I visited a small orthopaedic workshop that fits one wearer at a time. They want a body-powered extra finger, worn on the outer edge of the right hand beside the little finger. It is for people who need help to steady light things such as a cup or a handle. They expect ten a year, each for one named customer, and will do adjustments and small repairs themselves. It must be a cheap product.

**In use**
- It opens straight by itself and closes with the hand into a fist. From open to shut the fingertip turns at least 200 degrees.
- It steadies things of 0.1 kg, with 1 N at the finger pad.
- The thumb and the other hand stay free, and the grip must not depend on how the wrist is held.
- It makes a few hundred grasps a day for a year.
- It is worn on bare skin, sweated on and rinsed in hand-warm water. Nothing thin and tight may run over the skin.

**Size**
- At least 65 mm from its first knuckle to the tip.
- The finger's own sections are no more than 17 mm wide.
- The stiff part is no more than 190 mm from fingertip to heel, so that the wrist can bend.
- No more than 50 g with everything on it.

**The hand it must fit**
- Palm about 80 by 25 mm, wrist about 70 by 40 mm.
- The little finger is 18 mm thick. Its centre line runs 15 mm in from the palm's outer edge.
- That finger bends about 85 degrees at its knuckle and presses with 20 N at most.

We are a small 3D-printing workshop with a filament printer, a drill and hand tools. One person does all the work, and there is no money for moulds.

# The design

**What the little finger can give**

The thumb and the other hand must stay free, and the wrist may not set the grip. That leaves the fingers as the source of power, and the little finger lies nearest. A ring on a short stem ties it to the new digit, so both bend together. The worst load is its full 20 N on the ring.

One hinge with a fixed, hooked finger would be simplest, but it turns only 85 degrees. With two hinges the outer one would have to fold 115 degrees, and in a body 14 mm deep the bevels for that reach 7 x tan 57.5° = 11 mm from the pin on each side, against 7 mm for 90 degrees. I take three hinges of 85, 90 and 70 degrees, 245 in all. The pins lie 30 and 20 mm apart, with 25 mm from the last to the tip, so the reach is 75 mm.

**Curling the outer joints**

Link bars could couple the outer hinges to the knuckle, but they need more pins inside a narrow finger and force one fixed curl on every object. A line under both outer pins lets the digit wrap round what it meets. I use 0.6 mm nylon monofilament, knotted at the fingertip and at a bead on the hand plate. It passes over the back of the knuckle, so the bending knuckle winds it up.

With 1 N at the pad and the digit nearly straight, the middle hinge needs 38.5 N mm, and about 8 more against the elastic that straightens it. The line passes 3.6 mm below that pin: 46 / 3.6 = 13 N. Friction brings it to about 14 N.

A grooved drum on the knuckle's tongue carries the line at 8.9 mm radius. Over 85 degrees it winds up about 13 mm. The outer hinges take 6.9 and 3.8 mm, and the 2.3 mm left over stretches the line and makes the grip. Shut, I estimate 11 N in the line. Over some 130 mm of line with a stiffness (EA) of 700 N, that is at most 11 x 130 / 700 = 2.0 mm. Dry, it is enough, but not by much: the stiffness may not fall below 11 x 130 / 2.3 = 620 N, even if the straps don't give. Nylon softens when wet and creeps under load, so the line has to be measured wet, and changed for a stiffer one if it falls short. The knuckle pin lies 2 mm below the centre line to make room for the drum.

Ahead of each outer pin the line rises over a lip of 2 mm radius. As the middle hinge shuts, this lengthens the line's arm from 3.6 to 6.3 mm, so the shut grip needs less pull.

The ring sits 14.5 mm ahead of the knuckle pin. The pad load takes 68 N mm there, the line 14 x 8.9 = 125 and the elastic 10: 203 / 14.5 = 14 N. The ring's twist loads the knuckle pin's two bearings with some 100 N together, so friction adds about 0.25 x 100 x 1.5 = 38 N mm. I reckon with 17 to 18 N at the ring, close to the 20 N available, so the running bores get silicone grease.

A 1 mm polyurethane cord at about 2 N runs on the back of all three pins and opens the digit. At the knuckle it gives 8 to 10 N mm; the digit's own weight asks about 3.

**The twist at the knuckle**

The ring is 31 mm to one side: 15 mm to the palm's edge and 16 mm to the middle of the digit. So 20 N twists the knuckle with 620 N mm. The fork's cheeks are 2.9 mm thick with centres 10.5 mm apart, and the worse one carries 620 / 10.5 + 10 = 69 N. At 1.75 mm from the tongue this bends the pin with 121 N mm. A pin of 2.85 mm filament would see 53 MPa, more than the 45 or so at which PETG yields. A 3 mm stainless headed pin to ISO 2341 sees 46 MPa. Even with the load at the cheek's outer edge it is 83 MPa, against a yield of about 190. It is glued in the solid tongue and turns in the cheeks, where its bearings lie furthest apart.

The two outer pins have no ring beside them, so 2.85 mm PETG filament serves: if the ring's full 20 N went into the line, its 20 x 14.5 / 8.9 = 33 N and the elastic's 2 N would bend the middle pin with 17.5 x 1.9 = 33 N mm, or 15 MPa against the 45. They are glued in the cheeks and turn in the tongues.

The stem has the same 20 N on a 24 mm arm, 480 N mm. An oval of 5.5 by 7.5 mm has a section modulus of 30 mm3, which gives 16 MPa. For many cycles I allow printed PLA 15. A 4 mm rib on the palm side raises the modulus to about 71 mm3 and brings the stress down to 6.8 MPa. The step into the segment is sharp, so I double that: 14 MPa, only just inside the 15. Both figures are rough, so the stem isn't shown to last: its root has to be tested, and needs a fillet or a deeper rib if it cracks. The ring has a 19.5 mm bore, 1.5 mm over the finger, and a wall of 2.25 mm.

**Holding it on the hand**

The digit stands on a printed plate 80 mm long and 14 mm thick, against the palm's edge. A glove would spread the load but must be sewn to each hand. A hook-and-loop strap 21.5 mm wide goes round the palm and through a slot in the plate. It laps by 21.5 mm, which gives the adjustment, and closes with one hand. Alone it would let the plate tip, so a second strap of the same tape holds the tail to the wrist. It has up to 18 N to hold there; a 4 mm hair tie would give too much, and press the skin more than five times as hard. The strap costs a broader tail, 7.5 mm at the heel, and some 3 g in all. The tail's lift pulls along the tape, so the tape is glued in its slot: 18 N on some 240 mm2 is less than 0.1 MPa.

**Splitting the finger for the printer**

At ten a year, printing needs no tooling. I use PLA because it is stiff and cheap. The first two segments are each split across into halves, and the fingertip is a separate cap. Each of these pieces then stands on a flat glue face, and their forks and tongues grow upward. Only the half with the ring needs supports. Its layers run along the stem and round the ring, the way they are stressed. Pin holes are drilled after printing, both cheeks in one pass. Dowels of 1.75 mm filament line up the four seams.

Each tongue ends square on the back and butts against its fork when straight. A second flat underneath stops the curl.

**Assembly and repair**

The inner bead goes into the plate first, then the knuckle block is glued on. The ring segment is pinned to it, and the rest follows outward, one hinge at a time. The outer pins are headed on the bench, away from the prints. The straps follow, then the elastic, then the tendon, and last the cap over its knot.

The elastic is lashed round the end segment without glue, so it can be retied. The knot's pocket is open toward the palm, so a new tendon goes in with the cap on. The tendon's slack tail crosses the back of the hand to a bead, for setting the line or curling the digit by hand.

**Against the brief**

- Opens by itself: on paper yes; friction is to be tested.
- Turn of the fingertip: met, 245 degrees against 200.
- 1 N at the pad, 0.1 kg: to be tested. The 18 N at the ring assumes a friction of 0.25; dry, the nearly straight digit could ask more than 20 N, and the ring would then have to sit further ahead of the knuckle pin. The ring also tips the plate about the palm strap, 50 mm behind it. The pad's 1 N, 104 mm ahead of that strap, helps a little. The wrist strap, 45 mm further back, has to hold (18 x 50 - 104) / 45 = 18 N, less what the palm strap's width carries. With the digit shut the ring pulls with 10 N, mostly along the plate and on an arm of 20 mm about the palm strap. The pad then adds 20 N mm, so the wrist strap holds (10 x 20 + 20) / 45 = 5 N. But there 0.3 x 45 / 8.9 = 1.5 mm of lift already uses up the 0.3 mm of line that the grip has to spare, so tape and flesh together may give no more than 0.3 mm per newton. A hair tie is too soft for that; whether the strap and the flesh under it keep to it is to be tested.
- Thumb and other hand free, grip independent of the wrist: met for the drive; what the wrist does to the wrist strap's hold, and whether it still bends freely, is to be tested.
- A year of grasps: to be tested, first at the stem's root, the ring's bore, the line, the wrist strap's glue and the greased holes.
- Skin and rinsing: the loaded line stays inside the device, and only its slack tail lies on the hand, so that is met for the cords. What does lie tight on the palm and wrist is tape 21.5 mm wide, so there the need is met too. Hand-warm water does PLA no harm, though a hot car would soften it. How the skin takes a day's wear, and how long the grease lasts under rinsing, is to be tested.
- Reach: met, 75 mm against 65.
- Width: met, 15 mm of the 17 allowed, over the knuckle pin's head and tip, leaving out the stem and ring.
- Stiff length: met, 169.5 mm of at most 190.
- Mass: about 40 g by estimate; to be weighed.
- Fit: the straps and ring suit the given hand, drawn round a palm of 81 by 26 mm, a wrist of 70 by 40 mm and, with a 19.5 mm bore, the 18 mm finger; another wearer may need another ring.
- Price: not costed; material, bought pieces and hours have to be added up, and the buyer asked what counts as cheap.

The stops are not made for a hard push backward on the fingertip. I can't rely on the plate tipping on its strap first: the ring would bend the little finger back with it, and the wrist strap hinders it. The middle hinge's straight stop must give way before the finger is hurt; at what push has to be worked out and tested, and each time costs a new middle segment and two pins, since the tongue is glued to its other half. The model below has a middle stop that won't yield, so this need is missed, and nobody should wear the digit before that is changed.

design.py (build123d, millimetres) builds the pieces and their assembly, and ends with product, the parts list, where each made piece names the folder of its shop programs. Its other words: bodies: what moves as one, the first standing still; joins: how the copies of a body hold; joints: a tree, each at 0 in the pose drawn; holds_by: the pair that keeps a setting, or hand, or load; lifted: off the floor for this move; stops: copies that meet at the end of a range; couples: gears, screws, belts and cables; cables: drawn only; order: each copy with the way it comes from, and how far; show: about six seconds of the product at work; stands: false if it is held, hung or bolted down; slack: loose by nature, but captive; in_place: wound, tied or threaded where it sits; yearly: how many are made in a year; spec: the ratings, loads, sizes and flows of such a product; drives: what moves each axis; tools: tool points with their payload.

FILE: design.py
"""Body-powered sixth finger for the right hand: a printed digit on a plate that is strapped to the edge of the palm."""

from collections import namedtuple
from math import asin, atan2, cos, radians, sin, tan

from build123d import *


# The digit points along +y and the back of the hand is +z. Places count from the digit's centre line at the plate's front face.
WORN_HEIGHT = 23  # centre line above the underside of the wrist strap
FAR = 40  # reach of cuts that run right through

# Hinges: place and level of the pin, width of the tongue, reach of tongue and cheeks past the pin, half height, width over the cheeks, range,
# diameter of the boss that the cords pass round, and diameter and height of the pin's head
Hinge = namedtuple("Hinge", "y z tongue tongue_reach cheek_reach top width swing boss head head_height")
KNUCKLE = Hinge(14.5, -2, 7, 5.2, 4.7, 7, 13.4, 85, 7, 5, 1)  # the low pin leaves room for the drum
MIDDLE = Hinge(44.5, 0, 6.8, 3.7, 6, 6.9, 13.8, 90, 6.6, 3.6, 0.6)
OUTER = Hinge(64.5, 0, 5.6, 4.5, 4.2, 6.1, 11.6, 70, 5, 3.6, 0.6)
PLAY = 0.3  # round and beside each tongue
STOP_ARM = 2.5  # the stop faces begin this far from the pin's level
SLOT_WIDTH, KNUCKLE_SLOT_WIDTH, SLOT_ROOF = 2, 1.4, 4.6  # cord slot in each tongue
EDGE = 0.3  # chamfer of seams, mouths and forks

# The two outer pins are offcuts of 2.85 mm printer filament, headed at one end on the bench, pushed in cold and glued in their cheeks; the seams' dowels are of 1.75 mm
PIN_D, PIN_LEAD, DOWEL_D = 2.85, 0.2, 1.75
SEAT_HOLE_D, RUNNING_HOLE_D = 2.9, 3.05
HEAD_GAP = 0.1  # under the outer pins' heads, for the glue
DOWEL_LENGTH, DOWEL_HOLE_D, DOWEL_DEPTH = 5, 2, 2.8

# The ring twists the knuckle, so its pin is a stainless headed pin, ISO 2341 form A. It is fast in the solid tongue and runs in the cheeks, which lie wider apart
KNUCKLE_PIN_D, KNUCKLE_PIN_LENGTH = 3, 14  # under the head
KNUCKLE_PIN_LEAD, KNUCKLE_PIN_TAPER, KNUCKLE_HEAD_EDGE = 1, 0.4, 0.5  # length and depth of the tip's chamfer, and the head's chamfer
KNUCKLE_SEAT_D, KNUCKLE_RUNNING_D, GLUE_PORT_D = 3.1, 3.2, 2

# Cords. The tendon is anchored by a knot on the inner bead. It passes over a drum on the back of the knuckle and under the two outer pins,
# so the line that the bending knuckle winds up curls the outer hinges. The elastic runs on the back of all three pins
TENDON_D, ELASTIC_D = 0.6, 1
TENDON_KNOT_D, ELASTIC_KNOT_D = 2.6, 3
TENDON_KNOT_TURNS, ELASTIC_KNOT_TURNS, KNOT_PITCH, KNOT_CORE = 4, 2, 0.8, 1.2  # pitch and core in cord diameters
ELASTIC_TAILS = [[(0.4, -0.3, 2), (1.8, -1.2, 2.6)]]
THUMB_TAILS = [[(2.4, 0, 0.6), (6, 0.5, -2), (8.5, 1, -5.5)], [(1.8, 1, 1.7), (3.6, 1.4, 1.9)]]
CORD_ARM, CHANNEL_D, EYE_D = 3, 2, 1.2
CORD_SHIFT = 1.9  # at the knuckle the tendon lies so far toward the hand and the elastic so far from it, so that they cross without touching
TENDON_WAY_WIDTH = 1.6

# The drum is a grooved sector on the end of the knuckle's tongue, about the pin; it lies in a slot under the first segment's back
DRUM_RADIUS, DRUM_RIM, DRUM_WIDTH, DRUM_PLAY, DRUM_FOOT = 8.6, 9.3, 3, 0.4, 4.4  # floor of the groove, its rims, and the sector's end below the pin
TUNNEL_FLOOR, TUNNEL_ROOF, DRUM_BLEND = 4.5, 5.9, 3.7  # the tendon's way through the block, and its bend on to the drum
FIRST_ROOF, FIRST_FLOOR = (6, -1.4), (4, -5.9)  # of its way through the first segment, at the knuckle's web and at the middle hinge's

# Ahead of each outer pin the tendon rises over a lip, which gives it a longer arm as the hinge shuts: level of the crown, and fall of the floor beyond
Lip = namedtuple("Lip", "level fall")
LIPS = {MIDDLE: Lip(-0.6, 24), OUTER: Lip(-0.3, 33)}
LIP_RADIUS = 2

# Skin of the digit: place, width, height, corner radius
FIRST_SEAM, MIDDLE_SEAM, CAP_SEAM, TIP = 33, 55, 76.5, 89.5
FIRST_WAIST, MIDDLE_WAIST, CAP_WAIST = (FIRST_SEAM, 14, 14, 4.6), (MIDDLE_SEAM, 12.2, 13, 4), (CAP_SEAM, 10.8, 11.2, 3.6)
FIRST_REAR_SKIN = [(9, 12, 13.6, 4), (KNUCKLE.y, KNUCKLE.width, 13.9, 4.2), (22, 13.8, 14, 4.5), FIRST_WAIST]
FIRST_FRONT_SKIN = [FIRST_WAIST, (MIDDLE.y, MIDDLE.width, 13.8, 4.5), (51, 13.2, 13.4, 4.3)]
MIDDLE_REAR_SKIN = [(40, 12.8, 13.9, 4.3), (48, 12.6, 13.6, 4.2), MIDDLE_WAIST]
MIDDLE_FRONT_SKIN = [MIDDLE_WAIST, (OUTER.y, OUTER.width, 12.1, 3.8), (69.5, 11.2, 11.7, 3.7)]
END_SKIN = [(59.5, 11.6, 12.5, 3.8), (69, 11.2, 11.8, 3.7), CAP_WAIST]
CAP_SKIN = [CAP_WAIST, (83, 10.6, 10.6, 3.7), (TIP, 9.6, 9, 4.1)]
TIP_RADIUS = 3.8
CROWN_CUT = 0.35  # the back is a flat that cuts so deep into the rounded section, and leaves a crease along each side
NAIL_FALL = 3  # degrees; on the cap that flat falls toward the tip and ends like a nail
DOWEL_PITCH = {0: 8, FIRST_SEAM: 8, MIDDLE_SEAM: 6, CAP_SEAM: 5.2}
NECK_LENGTH, NECK_DEPTH, NECK_RAMP = 2.2, 0.5, 1  # seat of the elastic's two turns
LASHING_TURNS = (0.55, 1.5)  # behind the cap
POCKET_D, POCKET_DEPTH = 3.2, 3.5  # room for the tendon's knot

# Ring for the wearer's little finger
RING_X, RING_Y, RING_D, RING_BORE, RING_BAND, RING_EDGE = -31, 29, 24, 19.5, 6.5, 0.6
RING_SEAM_D, RING_SEAM_HEIGHT = 1.6, 0.3  # low ridge across its crown
STEM_D = 5.5
STEM_HEIGHT = 7.5  # oval, deeper the way that the little finger presses
RIB_WIDTH, RIB_DEPTH, RIB_FALL, RIB_EDGE = 4, 5.5, 11, 1  # under the stem: depth on the digit's centre line, and degrees that it falls toward the ring

# Knuckle block and plate
BLOCK_LENGTH = KNUCKLE.y - KNUCKLE.cheek_reach - PLAY
BLOCK_REAR, BLOCK_FRONT = 17, 15
BLOCK_DEPTH = 8  # below the centre line, where the tongue stops the bent knuckle
PLATE_TOP = KNUCKLE.top  # the plate is as high as the block
PLATE_LENGTH, PLATE_CORNER, SKIN_EDGE = 80, 1.5, 1.2
PLATE_OUTLINE = [(-16, 0), (-5, -48), (3, -PLATE_LENGTH), (10.5, -PLATE_LENGTH), (16.6, -33), (13.6, 0)]
WEDGE_FROM, TAIL_HEIGHT = -42, 8  # the underside rises to clear the wrist bone
CHANNEL_LEAD, TENDON_BEND, ELASTIC_BEND = 2.5, 9, 3.5
TENDON_RISE, TENDON_ELBOW, ELASTIC_ELBOW = 13, (2.4, -10, 3.5), (6.5, -10, CORD_ARM)  # both channels pass outside the strap's slot

# Beads
BEAD_D, BEAD_BORE = 9, 1.6
SEAT_DEPTH = 2.5
BEAD_ROW, INNER_BEAD_X, OUTER_BEAD_X = -40.7, -1.5, 9.2
INNER_BEAD = Vector(INNER_BEAD_X, BEAD_ROW, PLATE_TOP + BEAD_D / 2 - SEAT_DEPTH)
OUTER_BEAD = Vector(OUTER_BEAD_X, BEAD_ROW, INNER_BEAD.Z)
INNER_BEAD_AXIS = Vector(-1, -2, 3).normalized()  # the tendon's stopper knot sits on this bead's mouth
THUMB_BEAD = Vector(-88, -56, -14)
THUMB_BEAD_AXIS = Vector(2, -1, 2).normalized()  # toward its knot

# Beyond the stopper knot the line carries no load: its tail lies slack over the back of the hand, between the straps, and ends in a bead to take it up by
HAND_BACK = [(-6, -47.3, 14.8), (-14, -50.3, 14.8), (-34, -54, 16), (-56, -56.3, 15), (-73, -57.7, 8), (-80.5, -58, -2)]

# Straps of hook-and-loop tape. The loop strap goes right round the hand, backing to the skin, and through a slot in the plate;
# the short hook strap is sewn on its palm end and closes on its crown
STRAP_WIDTH, STRAP_THICKNESS = 21.5, 1.5
STRAP_SLOT, STRAP_TURN, LOOP_SKEW = Vector(-2.1, -21.3, 0), 1, 1.5
STRAP_SLOT_WIDTH, STRAP_SLOT_LENGTH = STRAP_THICKNESS + 0.5, STRAP_WIDTH + 1.5
FOLD_RADIUS = 1.5 * STRAP_THICKNESS  # of the tape's middle, over the slot's rounded edges
LOOP_SEAT, LOOP_RISE, LOOP_RAMP, LOOP_CROWN, HAND_RADIUS = 8, 14, 8, 28, 11  # the last is the bend round the hand's far edge
LOOP_END, LIFT_RADIUS, BACK_RADIUS = 2, 20, 120
HOOK_LAP, HOOK_OFFSET, HOOK_SKEW = 21.5, -5.5, -9
HOOK_SEWN = 11  # on the palm's flat; with the bend, the sewn lap is one and a half widths

# The wrist strap is made of the same two tapes. Its slot lies along the tail's inner edge, and it leaves the plate square to that
WRIST_SLOT, WRIST_TURN = Vector(3.4, -66, 0), 14
WRIST_TOP, WRIST_RADIUS = 20 + STRAP_THICKNESS / 2, 14  # level and bends of the tape's middle
WRIST_CROWN, WRIST_END = 46.5, 6  # its flats on back and palm side, and its ends at the wrist's far edge


def sagitta(angle):
    return 1 - cos(radians(angle))


def run_length(run):
    return sum(size * radians(abs(angle)) if angle else size for size, angle in run)


# A strap's run: (length, 0) for a flat, (radius, angle) for a bend; a positive angle bends toward the hand
LOOP_HALF = [(FOLD_RADIUS, 90), (LOOP_SEAT, 0), (LIFT_RADIUS, -LOOP_RISE), (LOOP_RAMP, 0), (BACK_RADIUS, LOOP_RISE), (LOOP_CROWN, 0), (HAND_RADIUS, 90), (LOOP_END, 0)]
LOOP_RUN = [*LOOP_HALF[::-1], (2 * (PLATE_TOP - FOLD_RADIUS) + STRAP_THICKNESS, 0), *LOOP_HALF]
LOOP_TOP = PLATE_TOP + STRAP_THICKNESS / 2 + (LIFT_RADIUS + BACK_RADIUS) * sagitta(LOOP_RISE) + LOOP_RAMP * sin(radians(LOOP_RISE))
LOOP_SPAN = FOLD_RADIUS + LOOP_SEAT + (LIFT_RADIUS + BACK_RADIUS) * sin(radians(LOOP_RISE)) + LOOP_RAMP * cos(radians(LOOP_RISE)) + LOOP_CROWN
HOOK_RADIUS = HAND_RADIUS + STRAP_THICKNESS
HOOK_RUN = [(HOOK_LAP, 0), (HOOK_RADIUS, 90), (2 * (LOOP_TOP - HAND_RADIUS), 0), (HOOK_RADIUS, 90), (HOOK_SEWN, 0)]
LOOP_START = Vector(-LOOP_SPAN - HAND_RADIUS, run_length(LOOP_RUN) / 2 * tan(radians(LOOP_SKEW)), HAND_RADIUS + LOOP_END - LOOP_TOP)  # from the slot's middle
HOOK_START = Vector(HOOK_LAP - LOOP_SPAN, HOOK_OFFSET - (LOOP_SPAN - HOOK_LAP) * tan(radians(LOOP_SKEW)), LOOP_TOP + STRAP_THICKNESS)
STRAP_PLACE = Pos(STRAP_SLOT) * Rot(0, 0, STRAP_TURN)

WRIST_HALF = [(WRIST_RADIUS, 90), (WRIST_CROWN, 0), (WRIST_RADIUS, 90), (WRIST_END, 0)]
WRIST_SIDE = (2 * (WRIST_TOP - WRIST_RADIUS), 0)
WRIST_LOOP_RUN = [*WRIST_HALF[::-1], WRIST_SIDE, *WRIST_HALF]
WRIST_HOOK_BEND = (WRIST_RADIUS + STRAP_THICKNESS, 90)
WRIST_HOOK_RUN = [(HOOK_LAP, 0), WRIST_HOOK_BEND, WRIST_SIDE, WRIST_HOOK_BEND, (HOOK_SEWN, 0)]
WRIST_START = Vector(-WRIST_CROWN - 2 * WRIST_RADIUS, 0, WRIST_RADIUS + WRIST_END - WRIST_TOP)  # from its slot's middle
WRIST_HOOK_START = Vector(HOOK_LAP - WRIST_CROWN - WRIST_RADIUS, 0, WRIST_TOP + STRAP_THICKNESS)
WRIST_PLACE = Pos(WRIST_SLOT) * Rot(0, 0, WRIST_TURN)

FORWARD, BACKWARD = 1, -1


# Shared features of the digit. Each piece's origin is the middle of its glue seam.
def skin(rows, seam, crown=CROWN_CUT):
    """The cross-sections of one piece."""
    sections = []
    for y, width, height, corner in rows:
        with BuildSketch(Plane.XZ.offset(seam - y)) as section:
            with Locations((0, crown / 2)):
                RectangleRounded(width, height + crown, corner)
            if crown:
                split(bisect_by=Plane.XZ.offset(-height / 2))
        sections.append(section.sketch.face())
    return sections


def seam_rim(part):
    """The edges round the glue face."""
    return part.faces().filter_by(Plane.XZ).sort_by(lambda face: abs(face.center().Y))[0].outer_wire().edges()


def side_plane(hinge, seam, way):
    """The middle plane at a pin: x runs to the end of the ear and y to the back of the hand."""
    return Plane((0, hinge.y - seam, hinge.z), x_dir=(0, way, 0), z_dir=(way, 0, 0))


def on_ear(radius, angle, along=0):
    """A point on the ear's round, turned toward the palm by angle and moved along the tangent there."""
    return Vector(radius, -along).rotate(Axis.Z, -angle)


def mitre(hinge, reach):
    """The two ends of the palm-side bevel that lets the bodies fold."""
    slope = tan(radians(90 - hinge.swing / 2))
    start = Vector(-reach, -hinge.cheek_reach * slope)
    return start, start + Vector(-hinge.top, -hinge.top * slope)


def cheek_profile(hinge, plane):
    """A fork from the side: square on the back, round and bevelled toward the palm."""
    reach = hinge.cheek_reach
    start, end = mitre(hinge, reach)
    with BuildSketch(plane) as profile:
        with BuildLine():
            CenterArc((0, 0), reach, 0, -hinge.swing)
            Polyline(on_ear(reach, hinge.swing), start, end, (-FAR, end.Y), (-FAR, FAR), (reach, FAR), (reach, 0))
        make_face()
    return profile.sketch


def tongue_profile(hinge, plane):
    """Square on the back, where it stops the straight digit; round below; then flat again, where it stops the curl."""
    reach, radius, top = hinge.tongue_reach, hinge.tongue_reach - PLAY, hinge.top - hinge.z - EDGE
    root = on_ear(reach, hinge.swing, FAR / 2)
    with BuildSketch(plane) as profile:
        with BuildLine():
            CenterArc((0, 0), radius, 0, -hinge.swing)
            Polyline(on_ear(radius, hinge.swing), on_ear(reach, hinge.swing, STOP_ARM), root, (root.X, top + hinge.top),
                     (reach - hinge.top, top + hinge.top), (reach, top), (reach, STOP_ARM), (radius, 0))
        make_face()
    return profile.sketch


def shoulder_profile(hinge, plane):
    """All that lies in front of a tongue's shoulders."""
    shoulder = hinge.cheek_reach + PLAY
    start, end = mitre(hinge, shoulder)
    with BuildSketch(plane) as profile:
        Polygon((-shoulder, FAR), start, end, (FAR, end.Y), (FAR, FAR), align=None)
    return profile.sketch


def slot_profile(hinge, plane):
    """The cords' room in a tongue: under its roof and round the boss. In the knuckle only the elastic passes here, and the tongue stays whole behind and below the boss."""
    with BuildSketch(plane) as profile:
        with Locations((-hinge.cheek_reach - PLAY, SLOT_ROOF - hinge.z)):
            Rectangle(FAR, FAR, align=(Align.MIN, Align.MAX))
        Circle(hinge.boss / 2, mode=Mode.SUBTRACT)
        if hinge is KNUCKLE:
            with Locations((0, hinge.boss / 2), (GLUE_PORT_D, 0)):
                Rectangle(FAR, FAR, align=Align.MAX, mode=Mode.SUBTRACT)
    return profile.sketch


def gap_profile(hinge, seam, way):
    """The gap of a fork seen from the back, flared at its mouth."""
    half, pin = hinge.tongue / 2 + PLAY, hinge.y - seam
    side = [(half, -hinge.tongue_reach), (half, hinge.cheek_reach - EDGE), (half + 2 * EDGE, hinge.cheek_reach + EDGE)]
    with BuildSketch() as profile:
        Polygon(*[(way * x, pin + way * y) for x, y in side], *[(-way * x, pin + way * y) for x, y in side[::-1]], align=None)
    return profile.sketch


def cheek_faces(hinge, seam):
    return [Plane((side * hinge.width / 2, hinge.y - seam, hinge.z), z_dir=(side, 0, 0)) for side in (-1, 1)]


def cheek_bore(hinge):
    return KNUCKLE_RUNNING_D if hinge is KNUCKLE else SEAT_HOLE_D


def tongue_bore(hinge):
    return KNUCKLE_SEAT_D if hinge is KNUCKLE else RUNNING_HOLE_D


def cut_fork(hinge, seam, way):
    extrude(cheek_profile(hinge, side_plane(hinge, seam, way)), FAR, both=True, mode=Mode.INTERSECT)
    extrude(gap_profile(hinge, seam, way), FAR, both=True, mode=Mode.SUBTRACT)
    with Locations(*cheek_faces(hinge, seam)):
        CounterSinkHole(cheek_bore(hinge) / 2, cheek_bore(hinge) / 2 + EDGE, hinge.width / 2, 90)


def cut_tongue(hinge, seam, way):
    plane = side_plane(hinge, seam, way)
    extrude(shoulder_profile(hinge, plane) - tongue_profile(hinge, plane), FAR, both=True, mode=Mode.SUBTRACT)
    for side in (-1, 1):
        extrude(shoulder_profile(hinge, plane.offset(side * hinge.tongue / 2)), FAR, side * plane.z_dir, mode=Mode.SUBTRACT)
    if hinge is KNUCKLE:  # the seat's edges hold the pin against the ring's twist and stay square; the pin's tip has the lead-in
        extrude(slot_profile(hinge, plane.offset(CORD_SHIFT)), KNUCKLE_SLOT_WIDTH / 2, both=True, mode=Mode.SUBTRACT)
        with Locations(plane):
            Hole(tongue_bore(hinge) / 2)
    else:
        extrude(slot_profile(hinge, plane), SLOT_WIDTH / 2, both=True, mode=Mode.SUBTRACT)
        with Locations(plane.offset(hinge.tongue / 2), plane.offset(-hinge.tongue / 2).reverse()):
            CounterSinkHole(tongue_bore(hinge) / 2, tongue_bore(hinge) / 2 + EDGE, hinge.tongue / 2, 90)


def seam_plane(way):
    """The glue face of a piece whose body lies that way."""
    return Plane((0, 0, 0), x_dir=(1, 0, 0), z_dir=(0, -way, 0))


def cut_dowel_holes(seam, way):
    with Locations(seam_plane(way)), GridLocations(DOWEL_PITCH[seam], 0, 2, 1):
        CounterSinkHole(DOWEL_HOLE_D / 2, DOWEL_HOLE_D / 2 + EDGE, DOWEL_DEPTH, 90)


def cut_channel(way, depth, diameter=CHANNEL_D, shift=0):
    """The elastic's way from the glue face."""
    with Locations(seam_plane(way).shift_origin((shift, 0, CORD_ARM))):
        Hole(diameter / 2, depth)


def mouth(hinge, way):
    """The tongue's shoulder, behind or ahead of a pin."""
    return hinge.y + way * (hinge.cheek_reach + PLAY)


def web(hinge, way):
    """The floor of the fork, behind or ahead of a pin."""
    return hinge.y + way * hinge.tongue_reach


# The cords' ways through the digit
DRUM_PLANE = side_plane(KNUCKLE, 0, FORWARD).offset(-CORD_SHIFT)
BLEND_RISE = TUNNEL_FLOOR - DRUM_BLEND - KNUCKLE.z
BLEND_CENTRE = Vector(((DRUM_RADIUS - DRUM_BLEND) ** 2 - BLEND_RISE ** 2) ** 0.5, BLEND_RISE)  # from the knuckle's pin
FIRST_WEBS = (web(KNUCKLE, FORWARD), web(MIDDLE, BACKWARD))


def drum_profile():
    with BuildSketch(DRUM_PLANE) as profile:
        Circle(DRUM_RIM)
        with Locations((KNUCKLE_SEAT_D / 2 + EDGE, -DRUM_FOOT)):
            Rectangle(FAR, DRUM_FOOT + TUNNEL_ROOF - KNUCKLE.z, align=Align.MIN, mode=Mode.INTERSECT)
    return profile.sketch


def groove_profile():
    """The tunnel through the block, whose floor runs on into the drum's groove."""
    floor, roof, rear = TUNNEL_FLOOR - KNUCKLE.z, TUNNEL_ROOF - KNUCKLE.z, -KNUCKLE.y - 1
    onto = BLEND_CENTRE.normalized() * DRUM_RADIUS
    foot = ((DRUM_RADIUS ** 2 - (DRUM_FOOT + 1) ** 2) ** 0.5, -DRUM_FOOT - 1)
    with BuildSketch(DRUM_PLANE) as profile:
        with BuildLine():
            Polyline(foot, (FAR, foot[1]), (FAR, roof), (rear, roof), (rear, floor), (BLEND_CENTRE.X, floor))
            RadiusArc((BLEND_CENTRE.X, floor), onto, DRUM_BLEND)
            RadiusArc(onto, foot, DRUM_RADIUS)
        make_face()
    return profile.sketch


def cut_first_ways():
    """Both cords run straight through the first segment, back to its middle plane; the tendon touches nothing there, and its way fans out to let it swing."""
    rear, front = FIRST_WEBS
    slant = Vector(CORD_SHIFT, MIDDLE.y - rear, 0).normalized()
    with BuildSketch(Plane((-CORD_SHIFT, rear - FIRST_SEAM, 0), x_dir=slant, z_dir=slant.cross(Vector(0, 0, 1)))) as fan:
        length = front - rear
        Polygon((0, FIRST_FLOOR[0]), (length, FIRST_FLOOR[1]), (length + 1, FIRST_FLOOR[1]), (length + 1, FIRST_ROOF[1]), (length, FIRST_ROOF[1]), (0, FIRST_ROOF[0]), align=None)
    extrude(fan.sketch, TENDON_WAY_WIDTH / 2, both=True, mode=Mode.SUBTRACT)
    with Locations(Plane((0, front - FIRST_SEAM, CORD_ARM), z_dir=(-CORD_SHIFT, length, 0))):
        Cylinder(CHANNEL_D / 2, 2 * (length + 1), mode=Mode.SUBTRACT)


def lip_centre(hinge):
    return Vector(mouth(hinge, FORWARD) + LIP_RADIUS, LIPS[hinge].level - LIP_RADIUS)


def floor_level(hinge, y):
    """Of the tendon's way at y, beyond that hinge's lip."""
    centre, fall = lip_centre(hinge), radians(LIPS[hinge].fall)
    return centre.Y + LIP_RADIUS / cos(fall) - (y - centre.X) * tan(fall)


def lip_room(hinge, end, seam):
    """The tendon's way from a tongue's shoulder, over the lip and down to the end of the segment."""
    centre, lip = lip_centre(hinge), LIPS[hinge]
    rear, room = mouth(hinge, FORWARD) - EDGE, EYE_D / cos(radians(lip.fall))
    with BuildSketch(Plane.YZ.shift_origin((0, -seam, 0))) as profile:
        with BuildLine():
            crown = CenterArc(centre, LIP_RADIUS, 180, -90 - lip.fall)
            Polyline(crown @ 1, (end, floor_level(hinge, end)), (end, floor_level(hinge, end) + room), (centre.X, floor_level(hinge, centre.X) + room),
                     (rear, floor_level(hinge, centre.X) + room), (rear, centre.Y), crown @ 0)
        make_face()
    return profile.sketch


def cut_middle_way():
    rear, front = lip_centre(MIDDLE).X, web(OUTER, BACKWARD) + 1
    with BuildSketch(Plane.YZ.shift_origin((0, -MIDDLE_SEAM, 0))) as headroom:
        Polygon((rear, LIPS[MIDDLE].level + EYE_D / 2), (front, floor_level(MIDDLE, front) + EYE_D / 2), (front, -EYE_D), (rear, LIPS[MIDDLE].level + EYE_D), align=None)
    extrude(lip_room(MIDDLE, front, MIDDLE_SEAM) + headroom.sketch, TENDON_WAY_WIDTH / 2, both=True, mode=Mode.SUBTRACT)


TIP_EYE = floor_level(OUTER, CAP_SEAM) + TENDON_D  # level at which the tendon comes out under the cap


def to_shoulder(hinge, seam):
    return abs(hinge.y - seam) - hinge.cheek_reach - PLAY


# The cords' ways through the plate
def tendon_way():
    """From the plate's front face to the inner bead's outer mouth."""
    level = TUNNEL_FLOOR + TENDON_D / 2
    with BuildLine() as way:
        FilletPolyline((-CORD_SHIFT, 0, level), (-CORD_SHIFT, -CHANNEL_LEAD, level), TENDON_ELBOW, INNER_BEAD - INNER_BEAD_AXIS * TENDON_RISE, INNER_BEAD + INNER_BEAD_AXIS * BEAD_D / 2, radius=TENDON_BEND)
    return way.wire()


def elastic_way():
    with BuildLine() as way:
        FilletPolyline((CORD_SHIFT, 0, CORD_ARM), (CORD_SHIFT, -CHANNEL_LEAD, CORD_ARM), ELASTIC_ELBOW, (OUTER_BEAD_X, BEAD_ROW, 0), OUTER_BEAD, radius=ELASTIC_BEND)
    return way.wire()


def round_section(path, diameter):
    with BuildSketch(Plane(path @ 0, z_dir=path % 0)) as section:
        Circle(diameter / 2)
    return section.sketch


# Printed pieces
def make_plate():
    with BuildPart() as plate:
        with BuildSketch() as outline:
            Polygon(*PLATE_OUTLINE, align=None)
            fillet(outline.vertices(), PLATE_CORNER)
        extrude(amount=PLATE_TOP, both=True)
        with BuildSketch(Plane.YZ):
            with BuildLine():
                rise = TangentArc((WEDGE_FROM, -PLATE_TOP), (-PLATE_LENGTH - 1, PLATE_TOP - TAIL_HEIGHT), tangent=(-1, 0))
                Polyline(rise @ 1, (-PLATE_LENGTH - 1, -FAR), (WEDGE_FROM, -FAR), rise @ 0)
            make_face()
        extrude(amount=FAR, both=True, mode=Mode.SUBTRACT)
        flat, wedge = plate.faces().filter_by(lambda face: face.normal_at().Z < -0.5)
        fillet([edge for face, other in ((flat, wedge), (wedge, flat)) for edge in face.edges() if edge not in other.edges()], SKIN_EDGE)
        chamfer(plate.faces().sort_by(Axis.Z)[-1].edges(), EDGE)
        for way in (tendon_way(), elastic_way()):
            sweep(round_section(way, CHANNEL_D), way, mode=Mode.SUBTRACT)
        with Locations(INNER_BEAD, OUTER_BEAD):  # seats
            Sphere(BEAD_D / 2, mode=Mode.SUBTRACT)
        for place in (STRAP_PLACE, WRIST_PLACE):  # the straps' slots, rounded where the tape folds
            with BuildSketch(Plane(place * Rot(90, 0, 0))):
                with Locations((-STRAP_THICKNESS / 2 + STRAP_SLOT_WIDTH, 0)):
                    Rectangle(STRAP_SLOT_WIDTH + FOLD_RADIUS, FAR, align=(Align.MAX, Align.CENTER))
                with Locations((-STRAP_THICKNESS / 2, 0)):
                    RectangleRounded(FAR, 2 * PLATE_TOP, FOLD_RADIUS - STRAP_THICKNESS / 2, align=(Align.MAX, Align.CENTER), mode=Mode.SUBTRACT)
            extrude(amount=STRAP_SLOT_LENGTH / 2, both=True, mode=Mode.SUBTRACT)
        cut_dowel_holes(0, BACKWARD)
    return plate.part


def make_knuckle_block():
    with BuildPart() as block:
        with BuildSketch(Plane.XY.offset(-BLOCK_DEPTH)):
            Polygon((-BLOCK_REAR / 2, 0), (BLOCK_REAR / 2, 0), (BLOCK_FRONT / 2, BLOCK_LENGTH), (-BLOCK_FRONT / 2, BLOCK_LENGTH), align=None)
            Rectangle(KNUCKLE.tongue, web(KNUCKLE, FORWARD), align=(Align.CENTER, Align.MIN))
        extrude(amount=BLOCK_DEPTH + KNUCKLE.top)
        chamfer(block.edges().filter_by(Plane.XY), EDGE)
        cut_tongue(KNUCKLE, 0, FORWARD)
        extrude(drum_profile(), DRUM_WIDTH / 2, both=True)
        extrude(groove_profile(), EYE_D / 2, both=True, mode=Mode.SUBTRACT)
        cut_channel(FORWARD, to_shoulder(KNUCKLE, 0), shift=CORD_SHIFT)
        with Locations((0, KNUCKLE.y, KNUCKLE.z)):  # the pin is glued through this port once it is in, clear of the cheeks
            Cylinder(GLUE_PORT_D / 2, BLOCK_DEPTH, align=(Align.CENTER, Align.CENTER, Align.MAX), mode=Mode.SUBTRACT)
        cut_dowel_holes(0, FORWARD)
    return block.part


def stem_rib():
    """On the palm side of the stem. It runs out in the ring's wall, and props the arc that the little finger presses on."""
    with BuildPart() as rib:
        with BuildSketch(Plane.XZ.offset(FIRST_SEAM - RING_Y)):
            Polygon((0, 0), (RING_X, 0), (RING_X, RING_X * tan(radians(RIB_FALL)) - RIB_DEPTH), (0, -RIB_DEPTH), align=None)
        extrude(amount=RIB_WIDTH / 2, both=True)
        fillet(rib.edges().group_by(SortBy.LENGTH)[-1], RIB_EDGE)
        with Locations(Plane.XZ.shift_origin((RING_X, 0, 0))):
            Hole((RING_D + RING_BORE) / 4)
    return rib.part


def make_ring_segment():
    """Rear half of the first segment, in one with the stem and the ring."""
    with BuildPart() as half:
        loft(skin(FIRST_REAR_SKIN, FIRST_SEAM))
        chamfer(seam_rim(half), EDGE)
        cut_fork(KNUCKLE, FIRST_SEAM, BACKWARD)
        with BuildSketch(Plane.XY):
            with Locations((RING_X + (RING_D + RING_BORE) / 4, RING_Y - FIRST_SEAM)):
                RectangleRounded((RING_D - RING_BORE) / 2, RING_BAND, RING_EDGE)
        revolve(axis=Axis((RING_X, 0, 0), (0, 1, 0)))
        with BuildSketch(Plane.XZ.offset(FIRST_SEAM - RING_Y)):
            with Locations((RING_X, (RING_D - RING_SEAM_D) / 2 + RING_SEAM_HEIGHT)):
                Circle(RING_SEAM_D / 2)
        extrude(amount=RING_BAND / 2 - RING_EDGE - EDGE / 3, both=True)
        with BuildSketch(Plane.YZ):
            with Locations((RING_Y - FIRST_SEAM, 0)):
                Ellipse(STEM_D / 2, STEM_HEIGHT / 2)
        extrude(amount=RING_X + (RING_D + RING_BORE) / 4)
        add(stem_rib())
        with Locations(side_plane(KNUCKLE, FIRST_SEAM, FORWARD).offset(-CORD_SHIFT)):  # the drum's slot
            Cylinder(DRUM_RIM + PLAY, DRUM_WIDTH + 2 * DRUM_PLAY, mode=Mode.SUBTRACT)
        cut_first_ways()
        cut_dowel_holes(FIRST_SEAM, BACKWARD)
    return half.part


def make_first_fork():
    """Front half of the first segment."""
    with BuildPart() as half:
        loft(skin(FIRST_FRONT_SKIN, FIRST_SEAM))
        chamfer(seam_rim(half), EDGE)
        cut_fork(MIDDLE, FIRST_SEAM, FORWARD)
        cut_first_ways()
        cut_dowel_holes(FIRST_SEAM, FORWARD)
    return half.part


def make_middle_tongue():
    """Rear half of the middle segment."""
    with BuildPart() as half:
        loft(skin(MIDDLE_REAR_SKIN, MIDDLE_SEAM))
        chamfer(seam_rim(half), EDGE)
        cut_tongue(MIDDLE, MIDDLE_SEAM, BACKWARD)
        cut_channel(BACKWARD, to_shoulder(MIDDLE, MIDDLE_SEAM))
        cut_middle_way()
        cut_dowel_holes(MIDDLE_SEAM, BACKWARD)
    return half.part


def make_middle_fork():
    """Front half of the middle segment."""
    with BuildPart() as half:
        loft(skin(MIDDLE_FRONT_SKIN, MIDDLE_SEAM))
        chamfer(seam_rim(half), EDGE)
        cut_fork(OUTER, MIDDLE_SEAM, FORWARD)
        cut_channel(FORWARD, web(OUTER, BACKWARD) - MIDDLE_SEAM)
        cut_middle_way()
        cut_dowel_holes(MIDDLE_SEAM, FORWARD)
    return half.part


def neck_section(y, grow):
    """The neck's section at y behind the cap, larger all round by grow."""
    return (CAP_SEAM - y, *(size + 2 * (grow - NECK_DEPTH) for size in CAP_WAIST[1:3]), CAP_WAIST[3] + grow - NECK_DEPTH)


def make_end_segment():
    with BuildPart() as end:
        loft(skin(END_SKIN, CAP_SEAM))
        neck = [neck_section(0, 0), neck_section(NECK_LENGTH, 0), neck_section(NECK_LENGTH + NECK_RAMP, NECK_RAMP), neck_section(FAR, NECK_RAMP)]
        loft(skin(neck, CAP_SEAM, crown=0), ruled=True, mode=Mode.INTERSECT)
        cut_tongue(OUTER, CAP_SEAM, BACKWARD)
        cut_channel(BACKWARD, to_shoulder(OUTER, CAP_SEAM), EYE_D)
        extrude(lip_room(OUTER, CAP_SEAM + 1, CAP_SEAM), EYE_D / 2, both=True, mode=Mode.SUBTRACT)
        with Locations((0, 0, CORD_ARM - CHANNEL_D / 2)):  # notch that lets the elastic out to the neck, open from above for restringing
            Box(CHANNEL_D, NECK_LENGTH, FAR, align=(Align.CENTER, Align.MAX, Align.MIN), mode=Mode.SUBTRACT)
        cut_dowel_holes(CAP_SEAM, BACKWARD)
    return end.part


def make_fingertip_cap():
    with BuildPart() as cap:
        loft(skin(CAP_SKIN, CAP_SEAM, crown=0))
        fillet(cap.faces().sort_by(Axis.Y)[-1].edges(), TIP_RADIUS)
        chamfer(seam_rim(cap), EDGE)
        split(bisect_by=Plane(Pos(0, 0, CAP_WAIST[2] / 2 - CROWN_CUT) * Rot(-NAIL_FALL, 0, 0)), keep=Keep.BOTTOM)
        with BuildSketch(seam_plane(FORWARD)):  # open to the palm side, so that a new tendon goes in with the cap on
            SlotCenterPoint((0, 2 * TIP_EYE), (0, TIP_EYE), POCKET_D)
        extrude(amount=-POCKET_DEPTH, mode=Mode.SUBTRACT)
        cut_dowel_holes(CAP_SEAM, FORWARD)
    return cap.part


# Filament pieces
def pin_shank(hinge):
    """From the far cheek's face to the head."""
    return hinge.width + HEAD_GAP


def make_pin(hinge):
    """Along z from its tip."""
    with BuildPart() as pin:
        Cylinder(PIN_D / 2, pin_shank(hinge), align=(Align.CENTER, Align.CENTER, Align.MIN))
        chamfer(pin.faces().sort_by(Axis.Z)[0].edges(), PIN_LEAD)
        with BuildSketch(Plane.XY.offset(pin_shank(hinge))):
            Circle(hinge.head / 2)
        extrude(amount=hinge.head_height)
        fillet(pin.faces().sort_by(Axis.Z)[-1].edges(), hinge.head_height / 2)
    return pin.part


def make_middle_pin():
    return make_pin(MIDDLE)


def make_outer_pin():
    return make_pin(OUTER)


def make_dowel():
    with BuildPart() as dowel:
        Cylinder(DOWEL_D / 2, DOWEL_LENGTH)
    return dowel.part


# Straps
def tape_section(at, heading, skew=0):
    """Across the tape: square to it if its skew is given, else along the line that it bends about."""
    normal = Vector(0, 0, 1).rotate(Axis.Y, -heading)
    return Plane(at, x_dir=normal, z_dir=Vector(-1, 0, 0).rotate(Axis.Z, skew).rotate(Axis.Y, -heading))


def make_strap(run, skew):
    """A straight tape that leaves its origin toward -x and winds about lines along y, at skew degrees off square to them."""
    drift, wide = Vector(0, -tan(radians(skew)), 0), STRAP_WIDTH / cos(radians(skew))
    at, heading = Vector(), 0
    with BuildPart() as strap:
        for k, (size, angle) in enumerate(run):
            steps = 1 if not angle else 3 + abs(angle) // 10
            planes = [(tape_section(at, heading, skew), STRAP_WIDTH) if k == 0 else (tape_section(at, heading), wide)]
            for _ in range(steps):
                turn = angle / steps
                chord, length = (2 * size * sin(radians(abs(turn) / 2)), size * radians(abs(turn))) if angle else (size, size)
                at += Vector(-chord, 0, 0).rotate(Axis.Y, -heading - turn / 2) + drift * length
                heading += turn
                planes.append((tape_section(at, heading, skew), STRAP_WIDTH) if k == len(run) - 1 else (tape_section(at, heading), wide))
            for plane, width in planes:
                with BuildSketch(plane):
                    Rectangle(STRAP_THICKNESS, width)
            loft()
    return strap.part


def make_loop_strap():
    return make_strap(LOOP_RUN, LOOP_SKEW)


def make_hook_strap():
    return make_strap(HOOK_RUN, HOOK_SKEW)


def make_wrist_loop_strap():
    return make_strap(WRIST_LOOP_RUN, 0)


def make_wrist_hook_strap():
    return make_strap(WRIST_HOOK_RUN, 0)


# Bought pieces
def make_knuckle_pin():
    """The head's underside lies on z = 0, and the shank points to -z."""
    with BuildPart() as pin:
        Cylinder(KNUCKLE_PIN_D / 2, KNUCKLE_PIN_LENGTH, align=(Align.CENTER, Align.CENTER, Align.MAX))
        tip = pin.faces().sort_by(Axis.Z)[0]
        chamfer(tip.edges(), KNUCKLE_PIN_TAPER, KNUCKLE_PIN_LEAD, reference=tip)
        Cylinder(KNUCKLE.head / 2, KNUCKLE.head_height, align=(Align.CENTER, Align.CENTER, Align.MIN))
        chamfer(pin.faces().sort_by(Axis.Z)[-1].edges(), KNUCKLE_HEAD_EDGE)
    return pin.part


def make_bead():
    with BuildPart() as bead:
        Sphere(BEAD_D / 2)
        Hole(BEAD_BORE / 2)
    return bead.part


def make_knot(cord, diameter, turns, tails=()):
    """A barrel knot that stands on z = 0 round its own cord, with the cord's cut ends."""
    height = cord + (turns - 1) * KNOT_PITCH * cord
    with BuildPart() as knot:
        with BuildSketch(Plane.XZ):
            with Locations(*[((diameter - cord) / 2, cord / 2 + k * KNOT_PITCH * cord) for k in range(turns)]):
                Circle(cord / 2)
            Rectangle((diameter - cord) / 2, height, align=Align.MIN)
        revolve(axis=Axis.Z)
        for points in tails:
            with BuildLine() as tail:
                Spline((0, 0, height / 2), *points)
            sweep(round_section(tail.wire(), cord), tail.wire())
        if not tails:
            Hole(KNOT_CORE * cord / 2)
    return knot.part


def make_lashing():
    """The elastic's two turns round the neck of the end segment."""
    with BuildPart() as lashing:
        for turn in LASHING_TURNS:
            way = skin([neck_section(turn, ELASTIC_D / 2)], CAP_SEAM, crown=0)[0].outer_wire()
            sweep(round_section(way, ELASTIC_D), way)
    return lashing.part


WORN = Pos(0, 0, WORN_HEIGHT)
BEAD_MOUTH = (BEAD_D ** 2 - BEAD_BORE ** 2) ** 0.5 / 2
ELASTIC_KNOT = OUTER_BEAD + Vector(0, 0, BEAD_MOUTH)
ANCHOR_KNOT = INNER_BEAD + INNER_BEAD_AXIS * BEAD_MOUTH
THUMB_KNOT = Plane(THUMB_BEAD + THUMB_BEAD_AXIS * BEAD_MOUTH, x_dir=(-1, -2, 0), z_dir=THUMB_BEAD_AXIS)
KNUCKLE_HEAD = Vector(KNUCKLE.width / 2 + PLAY, KNUCKLE.y, KNUCKLE.z)  # the cheek turns under the pin's head, and has its side play there


def along(point, direction):
    return WORN * Plane(point, z_dir=direction).location


def pinned(hinge, side):
    """The place of a pin whose head is on that side."""
    return along((-side * hinge.width / 2, hinge.y, hinge.z), (side, 0, 0))

if __name__ == "__main__":
    bead, dowel, stopper = make_bead(), make_dowel(), make_knot(TENDON_D, TENDON_KNOT_D, TENDON_KNOT_TURNS)
    assembly = Compound(children=[
        WORN * make_plate(),  # Plate-1
        WORN * make_knuckle_block(),  # Knuckle block-1
        WORN * Pos(0, FIRST_SEAM, 0) * make_ring_segment(),  # Ring segment-1
        WORN * Pos(0, FIRST_SEAM, 0) * make_first_fork(),  # First fork-1
        WORN * Pos(0, MIDDLE_SEAM, 0) * make_middle_tongue(),  # Middle tongue-1
        WORN * Pos(0, MIDDLE_SEAM, 0) * make_middle_fork(),  # Middle fork-1
        WORN * Pos(0, CAP_SEAM, 0) * make_end_segment(),  # End segment-1
        WORN * Pos(0, CAP_SEAM, 0) * make_fingertip_cap(),  # Fingertip cap-1
        along(KNUCKLE_HEAD, (1, 0, 0)) * make_knuckle_pin(),  # Knuckle pin-1
        pinned(MIDDLE, -1) * make_middle_pin(),  # Middle pin-1
        pinned(OUTER, -1) * make_outer_pin(),  # Outer pin-1
        *[along((side * pitch / 2, seam, 0), (0, 1, 0)) * dowel for seam, pitch in DOWEL_PITCH.items() for side in (-1, 1)],  # Dowel
        WORN * STRAP_PLACE * Pos(LOOP_START) * Rot(0, -90, 0) * make_loop_strap(),  # Loop strap-1
        WORN * STRAP_PLACE * Pos(HOOK_START) * make_hook_strap(),  # Hook strap-1
        WORN * WRIST_PLACE * Pos(WRIST_START) * Rot(0, -90, 0) * make_wrist_loop_strap(),  # Wrist loop strap-1
        WORN * WRIST_PLACE * Pos(WRIST_HOOK_START) * make_wrist_hook_strap(),  # Wrist hook strap-1
        along(INNER_BEAD, INNER_BEAD_AXIS) * bead,  # Bead-1
        WORN * Pos(OUTER_BEAD) * bead,  # Bead-2
        along(THUMB_BEAD, THUMB_BEAD_AXIS) * bead,  # Bead-3
        WORN * Pos(0, CAP_SEAM, 0) * make_lashing(),  # Elastic lashing-1
        WORN * Pos(ELASTIC_KNOT) * make_knot(ELASTIC_D, ELASTIC_KNOT_D, ELASTIC_KNOT_TURNS, ELASTIC_TAILS),  # Elastic knot-1
        along((0, CAP_SEAM, TIP_EYE), (0, 1, 0)) * stopper,  # Stopper knot-1
        along(ANCHOR_KNOT, INNER_BEAD_AXIS) * stopper,  # Stopper knot-2
        WORN * THUMB_KNOT.location * make_knot(TENDON_D, TENDON_KNOT_D, TENDON_KNOT_TURNS, THUMB_TAILS),  # Thumb knot-1
    ])


def worn(point):
    return list(Vector(point) + Vector(0, 0, WORN_HEIGHT))


def white_pla(folder):
    return {"folder": folder, "material": "PLA", "finish": "#f4f1ea plastic"}


def pin_centre(hinge):
    return Vector(hinge.y, hinge.z)


def bent(point, *hinges):
    """A point (y, z) of the digit, with those hinges shut, the outermost first."""
    for hinge in hinges:
        point = pin_centre(hinge) + (point - pin_centre(hinge)).rotate(Axis.Z, -hinge.swing)
    return point


def spans(rounds):
    """Heading and length of each straight of a taut line over rounds (centre, radius); it passes under those whose radius is negative."""
    for (a, rear), (b, front) in zip(rounds, rounds[1:]):
        gap = b - a
        yield atan2(gap.Y, gap.X) - asin((rear - front) / gap.length), (gap.length ** 2 - (rear - front) ** 2) ** 0.5


def taut_length(rounds):
    """From the top of the first round."""
    headings, lengths = zip(*spans(rounds))
    return sum(lengths) + sum(radius * (before - after) for (_, radius), before, after in zip(rounds, (0, *headings), headings))


def over_rounds(bodies, rounds):
    """Where the tendon meets and leaves each round but the first and the last, while the digit is straight."""
    headings = [heading for heading, _ in spans(rounds)]
    touches = [(centre, radius, heading) for (centre, radius), *pair in zip(rounds[1:], headings, headings[1:]) for heading in pair]
    return [[body, worn((0, centre.X - radius * sin(heading), centre.Y + radius * cos(heading))), [0, cos(heading), sin(heading)]] for body, (centre, radius, heading) in zip(bodies, touches)]


def through(body, path, count):
    return [[body, worn(path @ (k / count)), list(path % (k / count))] for k in range(count + 1)]


def over_bosses():
    """The elastic from the end segment's shoulder back to the knuckle block's, by the mouths of its channels and over the outer bosses."""
    points = [("first segment", CORD_SHIFT, web(KNUCKLE, FORWARD), CORD_ARM), ("plate", CORD_SHIFT, KNUCKLE.y, CORD_ARM), ("plate", CORD_SHIFT, mouth(KNUCKLE, BACKWARD), CORD_ARM)]
    for hinge, tongue, fork in ((MIDDLE, "middle segment", "first segment"), (OUTER, "end segment", "middle segment")):
        points[:0] = [(tongue, 0, mouth(hinge, FORWARD), CORD_ARM), (tongue, 0, hinge.y, (hinge.boss + ELASTIC_D) / 2), (fork, 0, web(hinge, BACKWARD), CORD_ARM)]
    return [[body, worn(point), [0, -1, 0]] for body, *point in points]


def draped(body, points):
    """The inner points, each heading from the one before to the one after."""
    return [[body, worn(at), list((Vector(after) - Vector(before)).normalized())] for before, at, after in zip(points, points[1:], points[2:])]


def round_thumb_bead(angle):
    """A point of the loop that runs from the knot round the end bead's side and into its far mouth."""
    spoke = Vector(0, 0, -1).rotate(Axis.X, angle)
    return ["thumb bead", worn(THUMB_KNOT.from_local_coords(spoke * (BEAD_D + TENDON_D) / 2 - Vector(0, 0, BEAD_MOUTH))),
            list(-THUMB_KNOT.y_dir * cos(radians(angle)) - THUMB_KNOT.z_dir * sin(radians(angle)))]


CURL = [-1, 0, 0]
FINGER_PAD = worn((0, CAP_SKIN[1][0], -CAP_SKIN[1][2] / 2))
SEAMS = [("Plate-1", "Knuckle block-1"), ("Ring segment-1", "First fork-1"), ("Middle tongue-1", "Middle fork-1"), ("End segment-1", "Fingertip cap-1")]

# The tendon's stroke. The knuckle's 85 degrees wind 13 mm on to the drum, and the two outer hinges take up 6.9 and 3.8 mm.
# The 2.3 mm over stretch the line and make the grip: 1 N at the pad of the shut digit takes 11 N and 1.8 mm, with a friction of 0.25 on lips and pins.
# That grip asks 10 N of the little finger with the digit shut and 18 N with it nearly straight; the empty digit curls with 4 N
LINE_RADIUS = TENDON_D / 2
DRUM, BLEND = (pin_centre(KNUCKLE), DRUM_RADIUS + LINE_RADIUS), (pin_centre(KNUCKLE) + BLEND_CENTRE, DRUM_BLEND + LINE_RADIUS)
TIP_KNOT = Vector(CAP_SEAM, TIP_EYE)
OPEN = [*[turn for hinge in (MIDDLE, OUTER) for turn in ((pin_centre(hinge), -hinge.boss / 2 - LINE_RADIUS), (lip_centre(hinge), LIP_RADIUS + LINE_RADIUS))], (TIP_KNOT, 0)]
SHUT = [(bent(lip_centre(MIDDLE), MIDDLE), LIP_RADIUS + LINE_RADIUS), (bent(lip_centre(OUTER), OUTER, MIDDLE), LIP_RADIUS + LINE_RADIUS), (bent(TIP_KNOT, OUTER, MIDDLE), 0)]
TAKE_UP = round(taut_length([DRUM, *OPEN]) - taut_length([DRUM, *SHUT]), 1)

OFF_DRUM, _ = next(spans([BLEND, *OPEN]))
DRUM_SIDE = Vector(-CORD_SHIFT, BLEND[0].X, BLEND[0].Y)
LEAVING = Vector(0, cos(OFF_DRUM), sin(OFF_DRUM))
TAIL_END = THUMB_KNOT.origin + THUMB_BEAD_AXIS * TENDON_KNOT_D
TENDON = [  # from the end bead to the fingertip
    *[round_thumb_bead(angle) for angle in (160, 120, 80, 40)],
    ["thumb bead", worn(THUMB_BEAD - THUMB_BEAD_AXIS * BEAD_MOUTH), list(THUMB_BEAD_AXIS)],
    ["thumb bead", worn(TAIL_END), list(THUMB_BEAD_AXIS)],
    *draped("thumb bead", [TAIL_END, *HAND_BACK[::-1], ANCHOR_KNOT + INNER_BEAD_AXIS * TENDON_KNOT_D]),
    ["thumb bead", worn(ANCHOR_KNOT + INNER_BEAD_AXIS * TENDON_KNOT_D / 2), list(-INNER_BEAD_AXIS)],
    *[[body, at, list(-Vector(heading))] for body, at, heading in through("plate", tendon_way(), 24)[::-1]],
    ["plate", worn(DRUM_SIDE + Vector(0, 0, BLEND[1])), [0, 1, 0]],
    ["first segment", worn(DRUM_SIDE + LEAVING.rotate(Axis.X, 90) * BLEND[1] + LEAVING * DRUM_WIDTH), list(LEAVING)],
    *over_rounds(["first segment", *["middle segment"] * 4, *["end segment"] * 3], [BLEND, *OPEN]),  # it lifts off each boss as that hinge shuts
    ["end segment", worn((0, CAP_SEAM + TENDON_D, TIP_EYE)), [0, 1, 0]],
]
ELASTIC = [
    ["end segment", worn((0, CAP_SEAM - EYE_D / 2, CAP_WAIST[2] / 2)), [0, 0, -1]],
    ["end segment", worn((0, CAP_SEAM - 2 * EYE_D, CORD_ARM)), [0, -1, 0]],
    *over_bosses(),
    *through("plate", elastic_way(), 16),
    ["plate", worn(ELASTIC_KNOT + Vector(0, 0, ELASTIC_D / 2)), [0, 0, 1]],
]

product = {
    "name": "Sixth finger prosthetic",
    "yearly": 10,
    "pieces": {
        "Plate": white_pla("plate"),
        "Knuckle block": white_pla("knuckle_block"),
        "Ring segment": white_pla("ring_segment"),
        "First fork": white_pla("first_fork"),
        "Middle tongue": white_pla("middle_tongue"),
        "Middle fork": white_pla("middle_fork"),
        "End segment": white_pla("end_segment"),
        "Fingertip cap": white_pla("fingertip_cap"),
        # Once it is in, head and tip get a dab of white enamel to match the prints; the shank stays bare
        "Knuckle pin": {"bought": f"clevis pin ISO2341 A {KNUCKLE_PIN_D} x {KNUCKLE_PIN_LENGTH}, no cross hole, stainless A2", "material": "stainless steel 304", "finish": "#f4f1ea paint", "grams": 0.9},
        "Middle pin": {"folder": "middle_pin", "material": "PETG", "finish": "#3a3028 plastic"},
        "Outer pin": {"folder": "outer_pin", "material": "PETG", "finish": "#3a3028 plastic"},
        "Dowel": white_pla("dowel"),
        "Loop strap": {"folder": "loop_strap", "material": "fabric", "finish": "black fabric"},
        "Hook strap": {"folder": "hook_strap", "material": "fabric", "finish": "grey fabric"},
        "Wrist loop strap": {"folder": "wrist_loop_strap", "material": "fabric", "finish": "black fabric"},
        "Wrist hook strap": {"folder": "wrist_hook_strap", "material": "fabric", "finish": "grey fabric"},
        "Bead": {"bought": "round bead 9 mm, 1.6 mm hole, silver plated", "material": "ABS", "finish": "chrome", "grams": 0.4},
        "Elastic lashing": {"bought": "elastic beading cord 1 mm", "material": "TPU", "finish": "clear", "grams": 0.07},
        "Elastic knot": {"bought": "elastic beading cord 1 mm, knot", "material": "TPU", "finish": "clear", "grams": 0.02},
        "Stopper knot": {"bought": "fishing line 0.6 mm, knot", "material": "PA6", "finish": "clear", "grams": 0.01},
        "Thumb knot": {"bought": "fishing line 0.6 mm, knot with tails", "material": "PA6", "finish": "clear", "grams": 0.01},
    },
    "bodies": {
        "plate": ["Plate-1"],
        "first segment": ["Ring segment-1", "First fork-1", "Dowel-3", "Dowel-4", "Middle pin-1"],
        "middle segment": ["Middle tongue-1", "Middle fork-1", "Dowel-5", "Dowel-6", "Outer pin-1"],
        "end segment": ["End segment-1", "Fingertip cap-1", "Dowel-7", "Dowel-8", "Elastic lashing-1", "Stopper knot-1"],
        "thumb bead": ["Bead-3", "Thumb knot-1", "Stopper knot-2"],
    },
    "joins": [
        *[[rear, front, "glue"] for rear, front in SEAMS],
        *[[f"Dowel-{2 * k + side}", half, "glue"] for k, halves in enumerate(SEAMS) for side in (1, 2) for half in halves],
        ["Knuckle pin-1", "Knuckle block-1", "glue"],  # epoxy, on the shank's middle, roughened and degreased; the running bores get silicone grease afterwards
        ["Middle pin-1", "First fork-1", "glue"],
        ["Outer pin-1", "Middle fork-1", "glue"],
        ["Loop strap-1", "Plate-1", "glue"],  # the slot takes the strap's pull; the glue in it only keeps the tape from creeping through
        ["Hook strap-1", "Loop strap-1", "sew"],
        ["Wrist loop strap-1", "Plate-1", "glue"],  # the tail's lift pulls along the tape, so here the glue carries it
        ["Wrist hook strap-1", "Wrist loop strap-1", "sew"],
        ["Elastic lashing-1", "End segment-1", "tie"],
        ["Thumb knot-1", "Bead-3", "glue"],
        ["Elastic knot-1", "Bead-2", "glue"],
        ["Bead-1", "Plate-1", "glue"],
        ["Bead-2", "Plate-1", "rests"],  # the elastic pulls it into its seat, not its weight
    ],
    "joints": [
        {"name": "knuckle", "type": "hinge", "on": "plate", "moves": "first segment", "at": worn((0, KNUCKLE.y, KNUCKLE.z)), "axis": CURL, "range": [0, KNUCKLE.swing], "holds_by": "hand", "lifted": True},
        {"name": "middle", "type": "hinge", "on": "first segment", "moves": "middle segment", "at": worn((0, MIDDLE.y, MIDDLE.z)), "axis": CURL, "range": [0, MIDDLE.swing], "lifted": True},
        {"name": "outer", "type": "hinge", "on": "middle segment", "moves": "end segment", "at": worn((0, OUTER.y, OUTER.z)), "axis": CURL, "range": [0, OUTER.swing], "lifted": True},
        # Taken up by its bead and drawn away from the hand, the tail lifts the stopper knot and curls the outer hinges without the little finger.
        {"name": "pull", "type": "slide", "on": "plate", "moves": "thumb bead", "at": worn(ANCHOR_KNOT), "axis": list(INNER_BEAD_AXIS), "range": [0, TAKE_UP], "slack": True, "holds_by": "hand"},
    ],
    "stops": [{"joint": joint, "at": end, "between": pair} for joint, hinge, pair in (
        ("knuckle", KNUCKLE, ["Ring segment-1", "Knuckle block-1"]),
        ("middle", MIDDLE, ["Middle tongue-1", "First fork-1"]),
        ("outer", OUTER, ["End segment-1", "Middle fork-1"])) for end in (0, hinge.swing)],
    # The two outer hinges share the tendon, and the grasp decides how; these ratios hold for an even curl, with the line stretched by the grip
    "couples": [
        {"follows": "middle", "drive": "knuckle", "ratio": MIDDLE.swing / KNUCKLE.swing, "between": ["Middle tongue-1", "Ring segment-1"], "cable": True},
        {"follows": "outer", "drive": "knuckle", "ratio": OUTER.swing / KNUCKLE.swing, "between": ["End segment-1", "Ring segment-1"], "cable": True},
    ],
    # No supply, motor or sensor: the wearer's little finger works the ring, the knuckle draws the tendon over its drum,
    # and the elastic pulls all three hinges back to their straight stops
    "cables": [
        {"d": TENDON_D, "finish": "clear", "through": TENDON},  # nylon monofilament; when it has settled, the tail is drawn out and a half hitch is tied under the stopper knot
        {"d": ELASTIC_D, "finish": "clear", "through": ELASTIC},  # polyurethane cord at about 2 N; its lashing is left unglued, and is retied to restore that
    ],
    "order": [
        {"put": ["Plate-1"]},
        {"put": ["Bead-1"], "from": [0, 0, 1], "travel": 15},
        {"put": ["Dowel-1", "Dowel-2"], "from": [0, 1, 0], "travel": 8},
        {"put": ["Knuckle block-1"], "from": [0, 1, 0], "travel": 16},
        {"put": ["Ring segment-1"], "from": [0, 1, 0], "travel": 28},
        {"put": ["Knuckle pin-1"], "from": [1, 0, 0], "travel": 25},
        {"put": ["Dowel-3", "Dowel-4"], "from": [0, 1, 0], "travel": 36},
        {"put": ["First fork-1"], "from": [0, 1, 0], "travel": 44},
        {"put": ["Middle tongue-1"], "from": [0, 1, 0], "travel": 58},
        {"put": ["Middle pin-1"], "from": [-1, 0, 0], "travel": 25},
        {"put": ["Dowel-5", "Dowel-6"], "from": [0, 1, 0], "travel": 66},
        {"put": ["Middle fork-1"], "from": [0, 1, 0], "travel": 74},
        {"put": ["End segment-1"], "from": [0, 1, 0], "travel": 88},
        {"put": ["Outer pin-1"], "from": [-1, 0, 0], "travel": 25},
        {"put": ["Loop strap-1"], "in_place": "threaded"},
        {"put": ["Hook strap-1"], "in_place": "wound"},
        {"put": ["Wrist loop strap-1"], "in_place": "threaded"},
        {"put": ["Wrist hook strap-1"], "in_place": "wound"},
        {"put": ["Elastic lashing-1"], "in_place": "tied"},
        {"put": ["Bead-2"], "from": [0, 0, 1], "travel": 15},
        {"put": ["Elastic knot-1"], "in_place": "tied"},
        {"put": ["Stopper knot-1"], "in_place": "tied"},
        {"put": ["Stopper knot-2"], "in_place": "tied"},
        {"put": ["Bead-3"], "from": list(-THUMB_BEAD_AXIS), "travel": 15},
        {"put": ["Thumb knot-1"], "in_place": "tied"},
        {"put": ["Dowel-7", "Dowel-8"], "from": [0, 1, 0], "travel": 96},
        {"put": ["Fingertip cap-1"], "from": [0, 1, 0], "travel": 104},
    ],
    "show": [
        {"move": {"knuckle": KNUCKLE.swing / 2}, "seconds": 1.2},
        {"move": {"knuckle": KNUCKLE.swing / 8}, "seconds": 1},
        {"move": {"knuckle": KNUCKLE.swing}, "seconds": 2},
        {"move": {"knuckle": 0}, "seconds": 1.8},
    ],
    "tools": [{"on": "Fingertip cap-1", "at": FINGER_PAD, "payload_kg": 0.1}],
    "spec": {
        "grams": 40,
        "work": [{"drive": "knuckle", "by": "finger", "out": "middle", "travel": MIDDLE.swing, "newtons": 40}],  # N mm: 1 N at the pad
        "loads": [  # the little finger's full 20 N on the ring, and what the tendon makes of it at the outer hinges
            {"on": "Ring segment-1", "newtons": 20, "way": [0, 0, -1], "at": worn((RING_X, RING_Y, -RING_BORE / 2))},
            {"joint": "knuckle", "newton_metres": 0.29},
            {"joint": "middle", "newton_metres": 0.13},
            {"joint": "outer", "newton_metres": 0.09},
        ],
    },
    "drives": [],  # body-powered
    "stands": False,  # worn on the hand
}
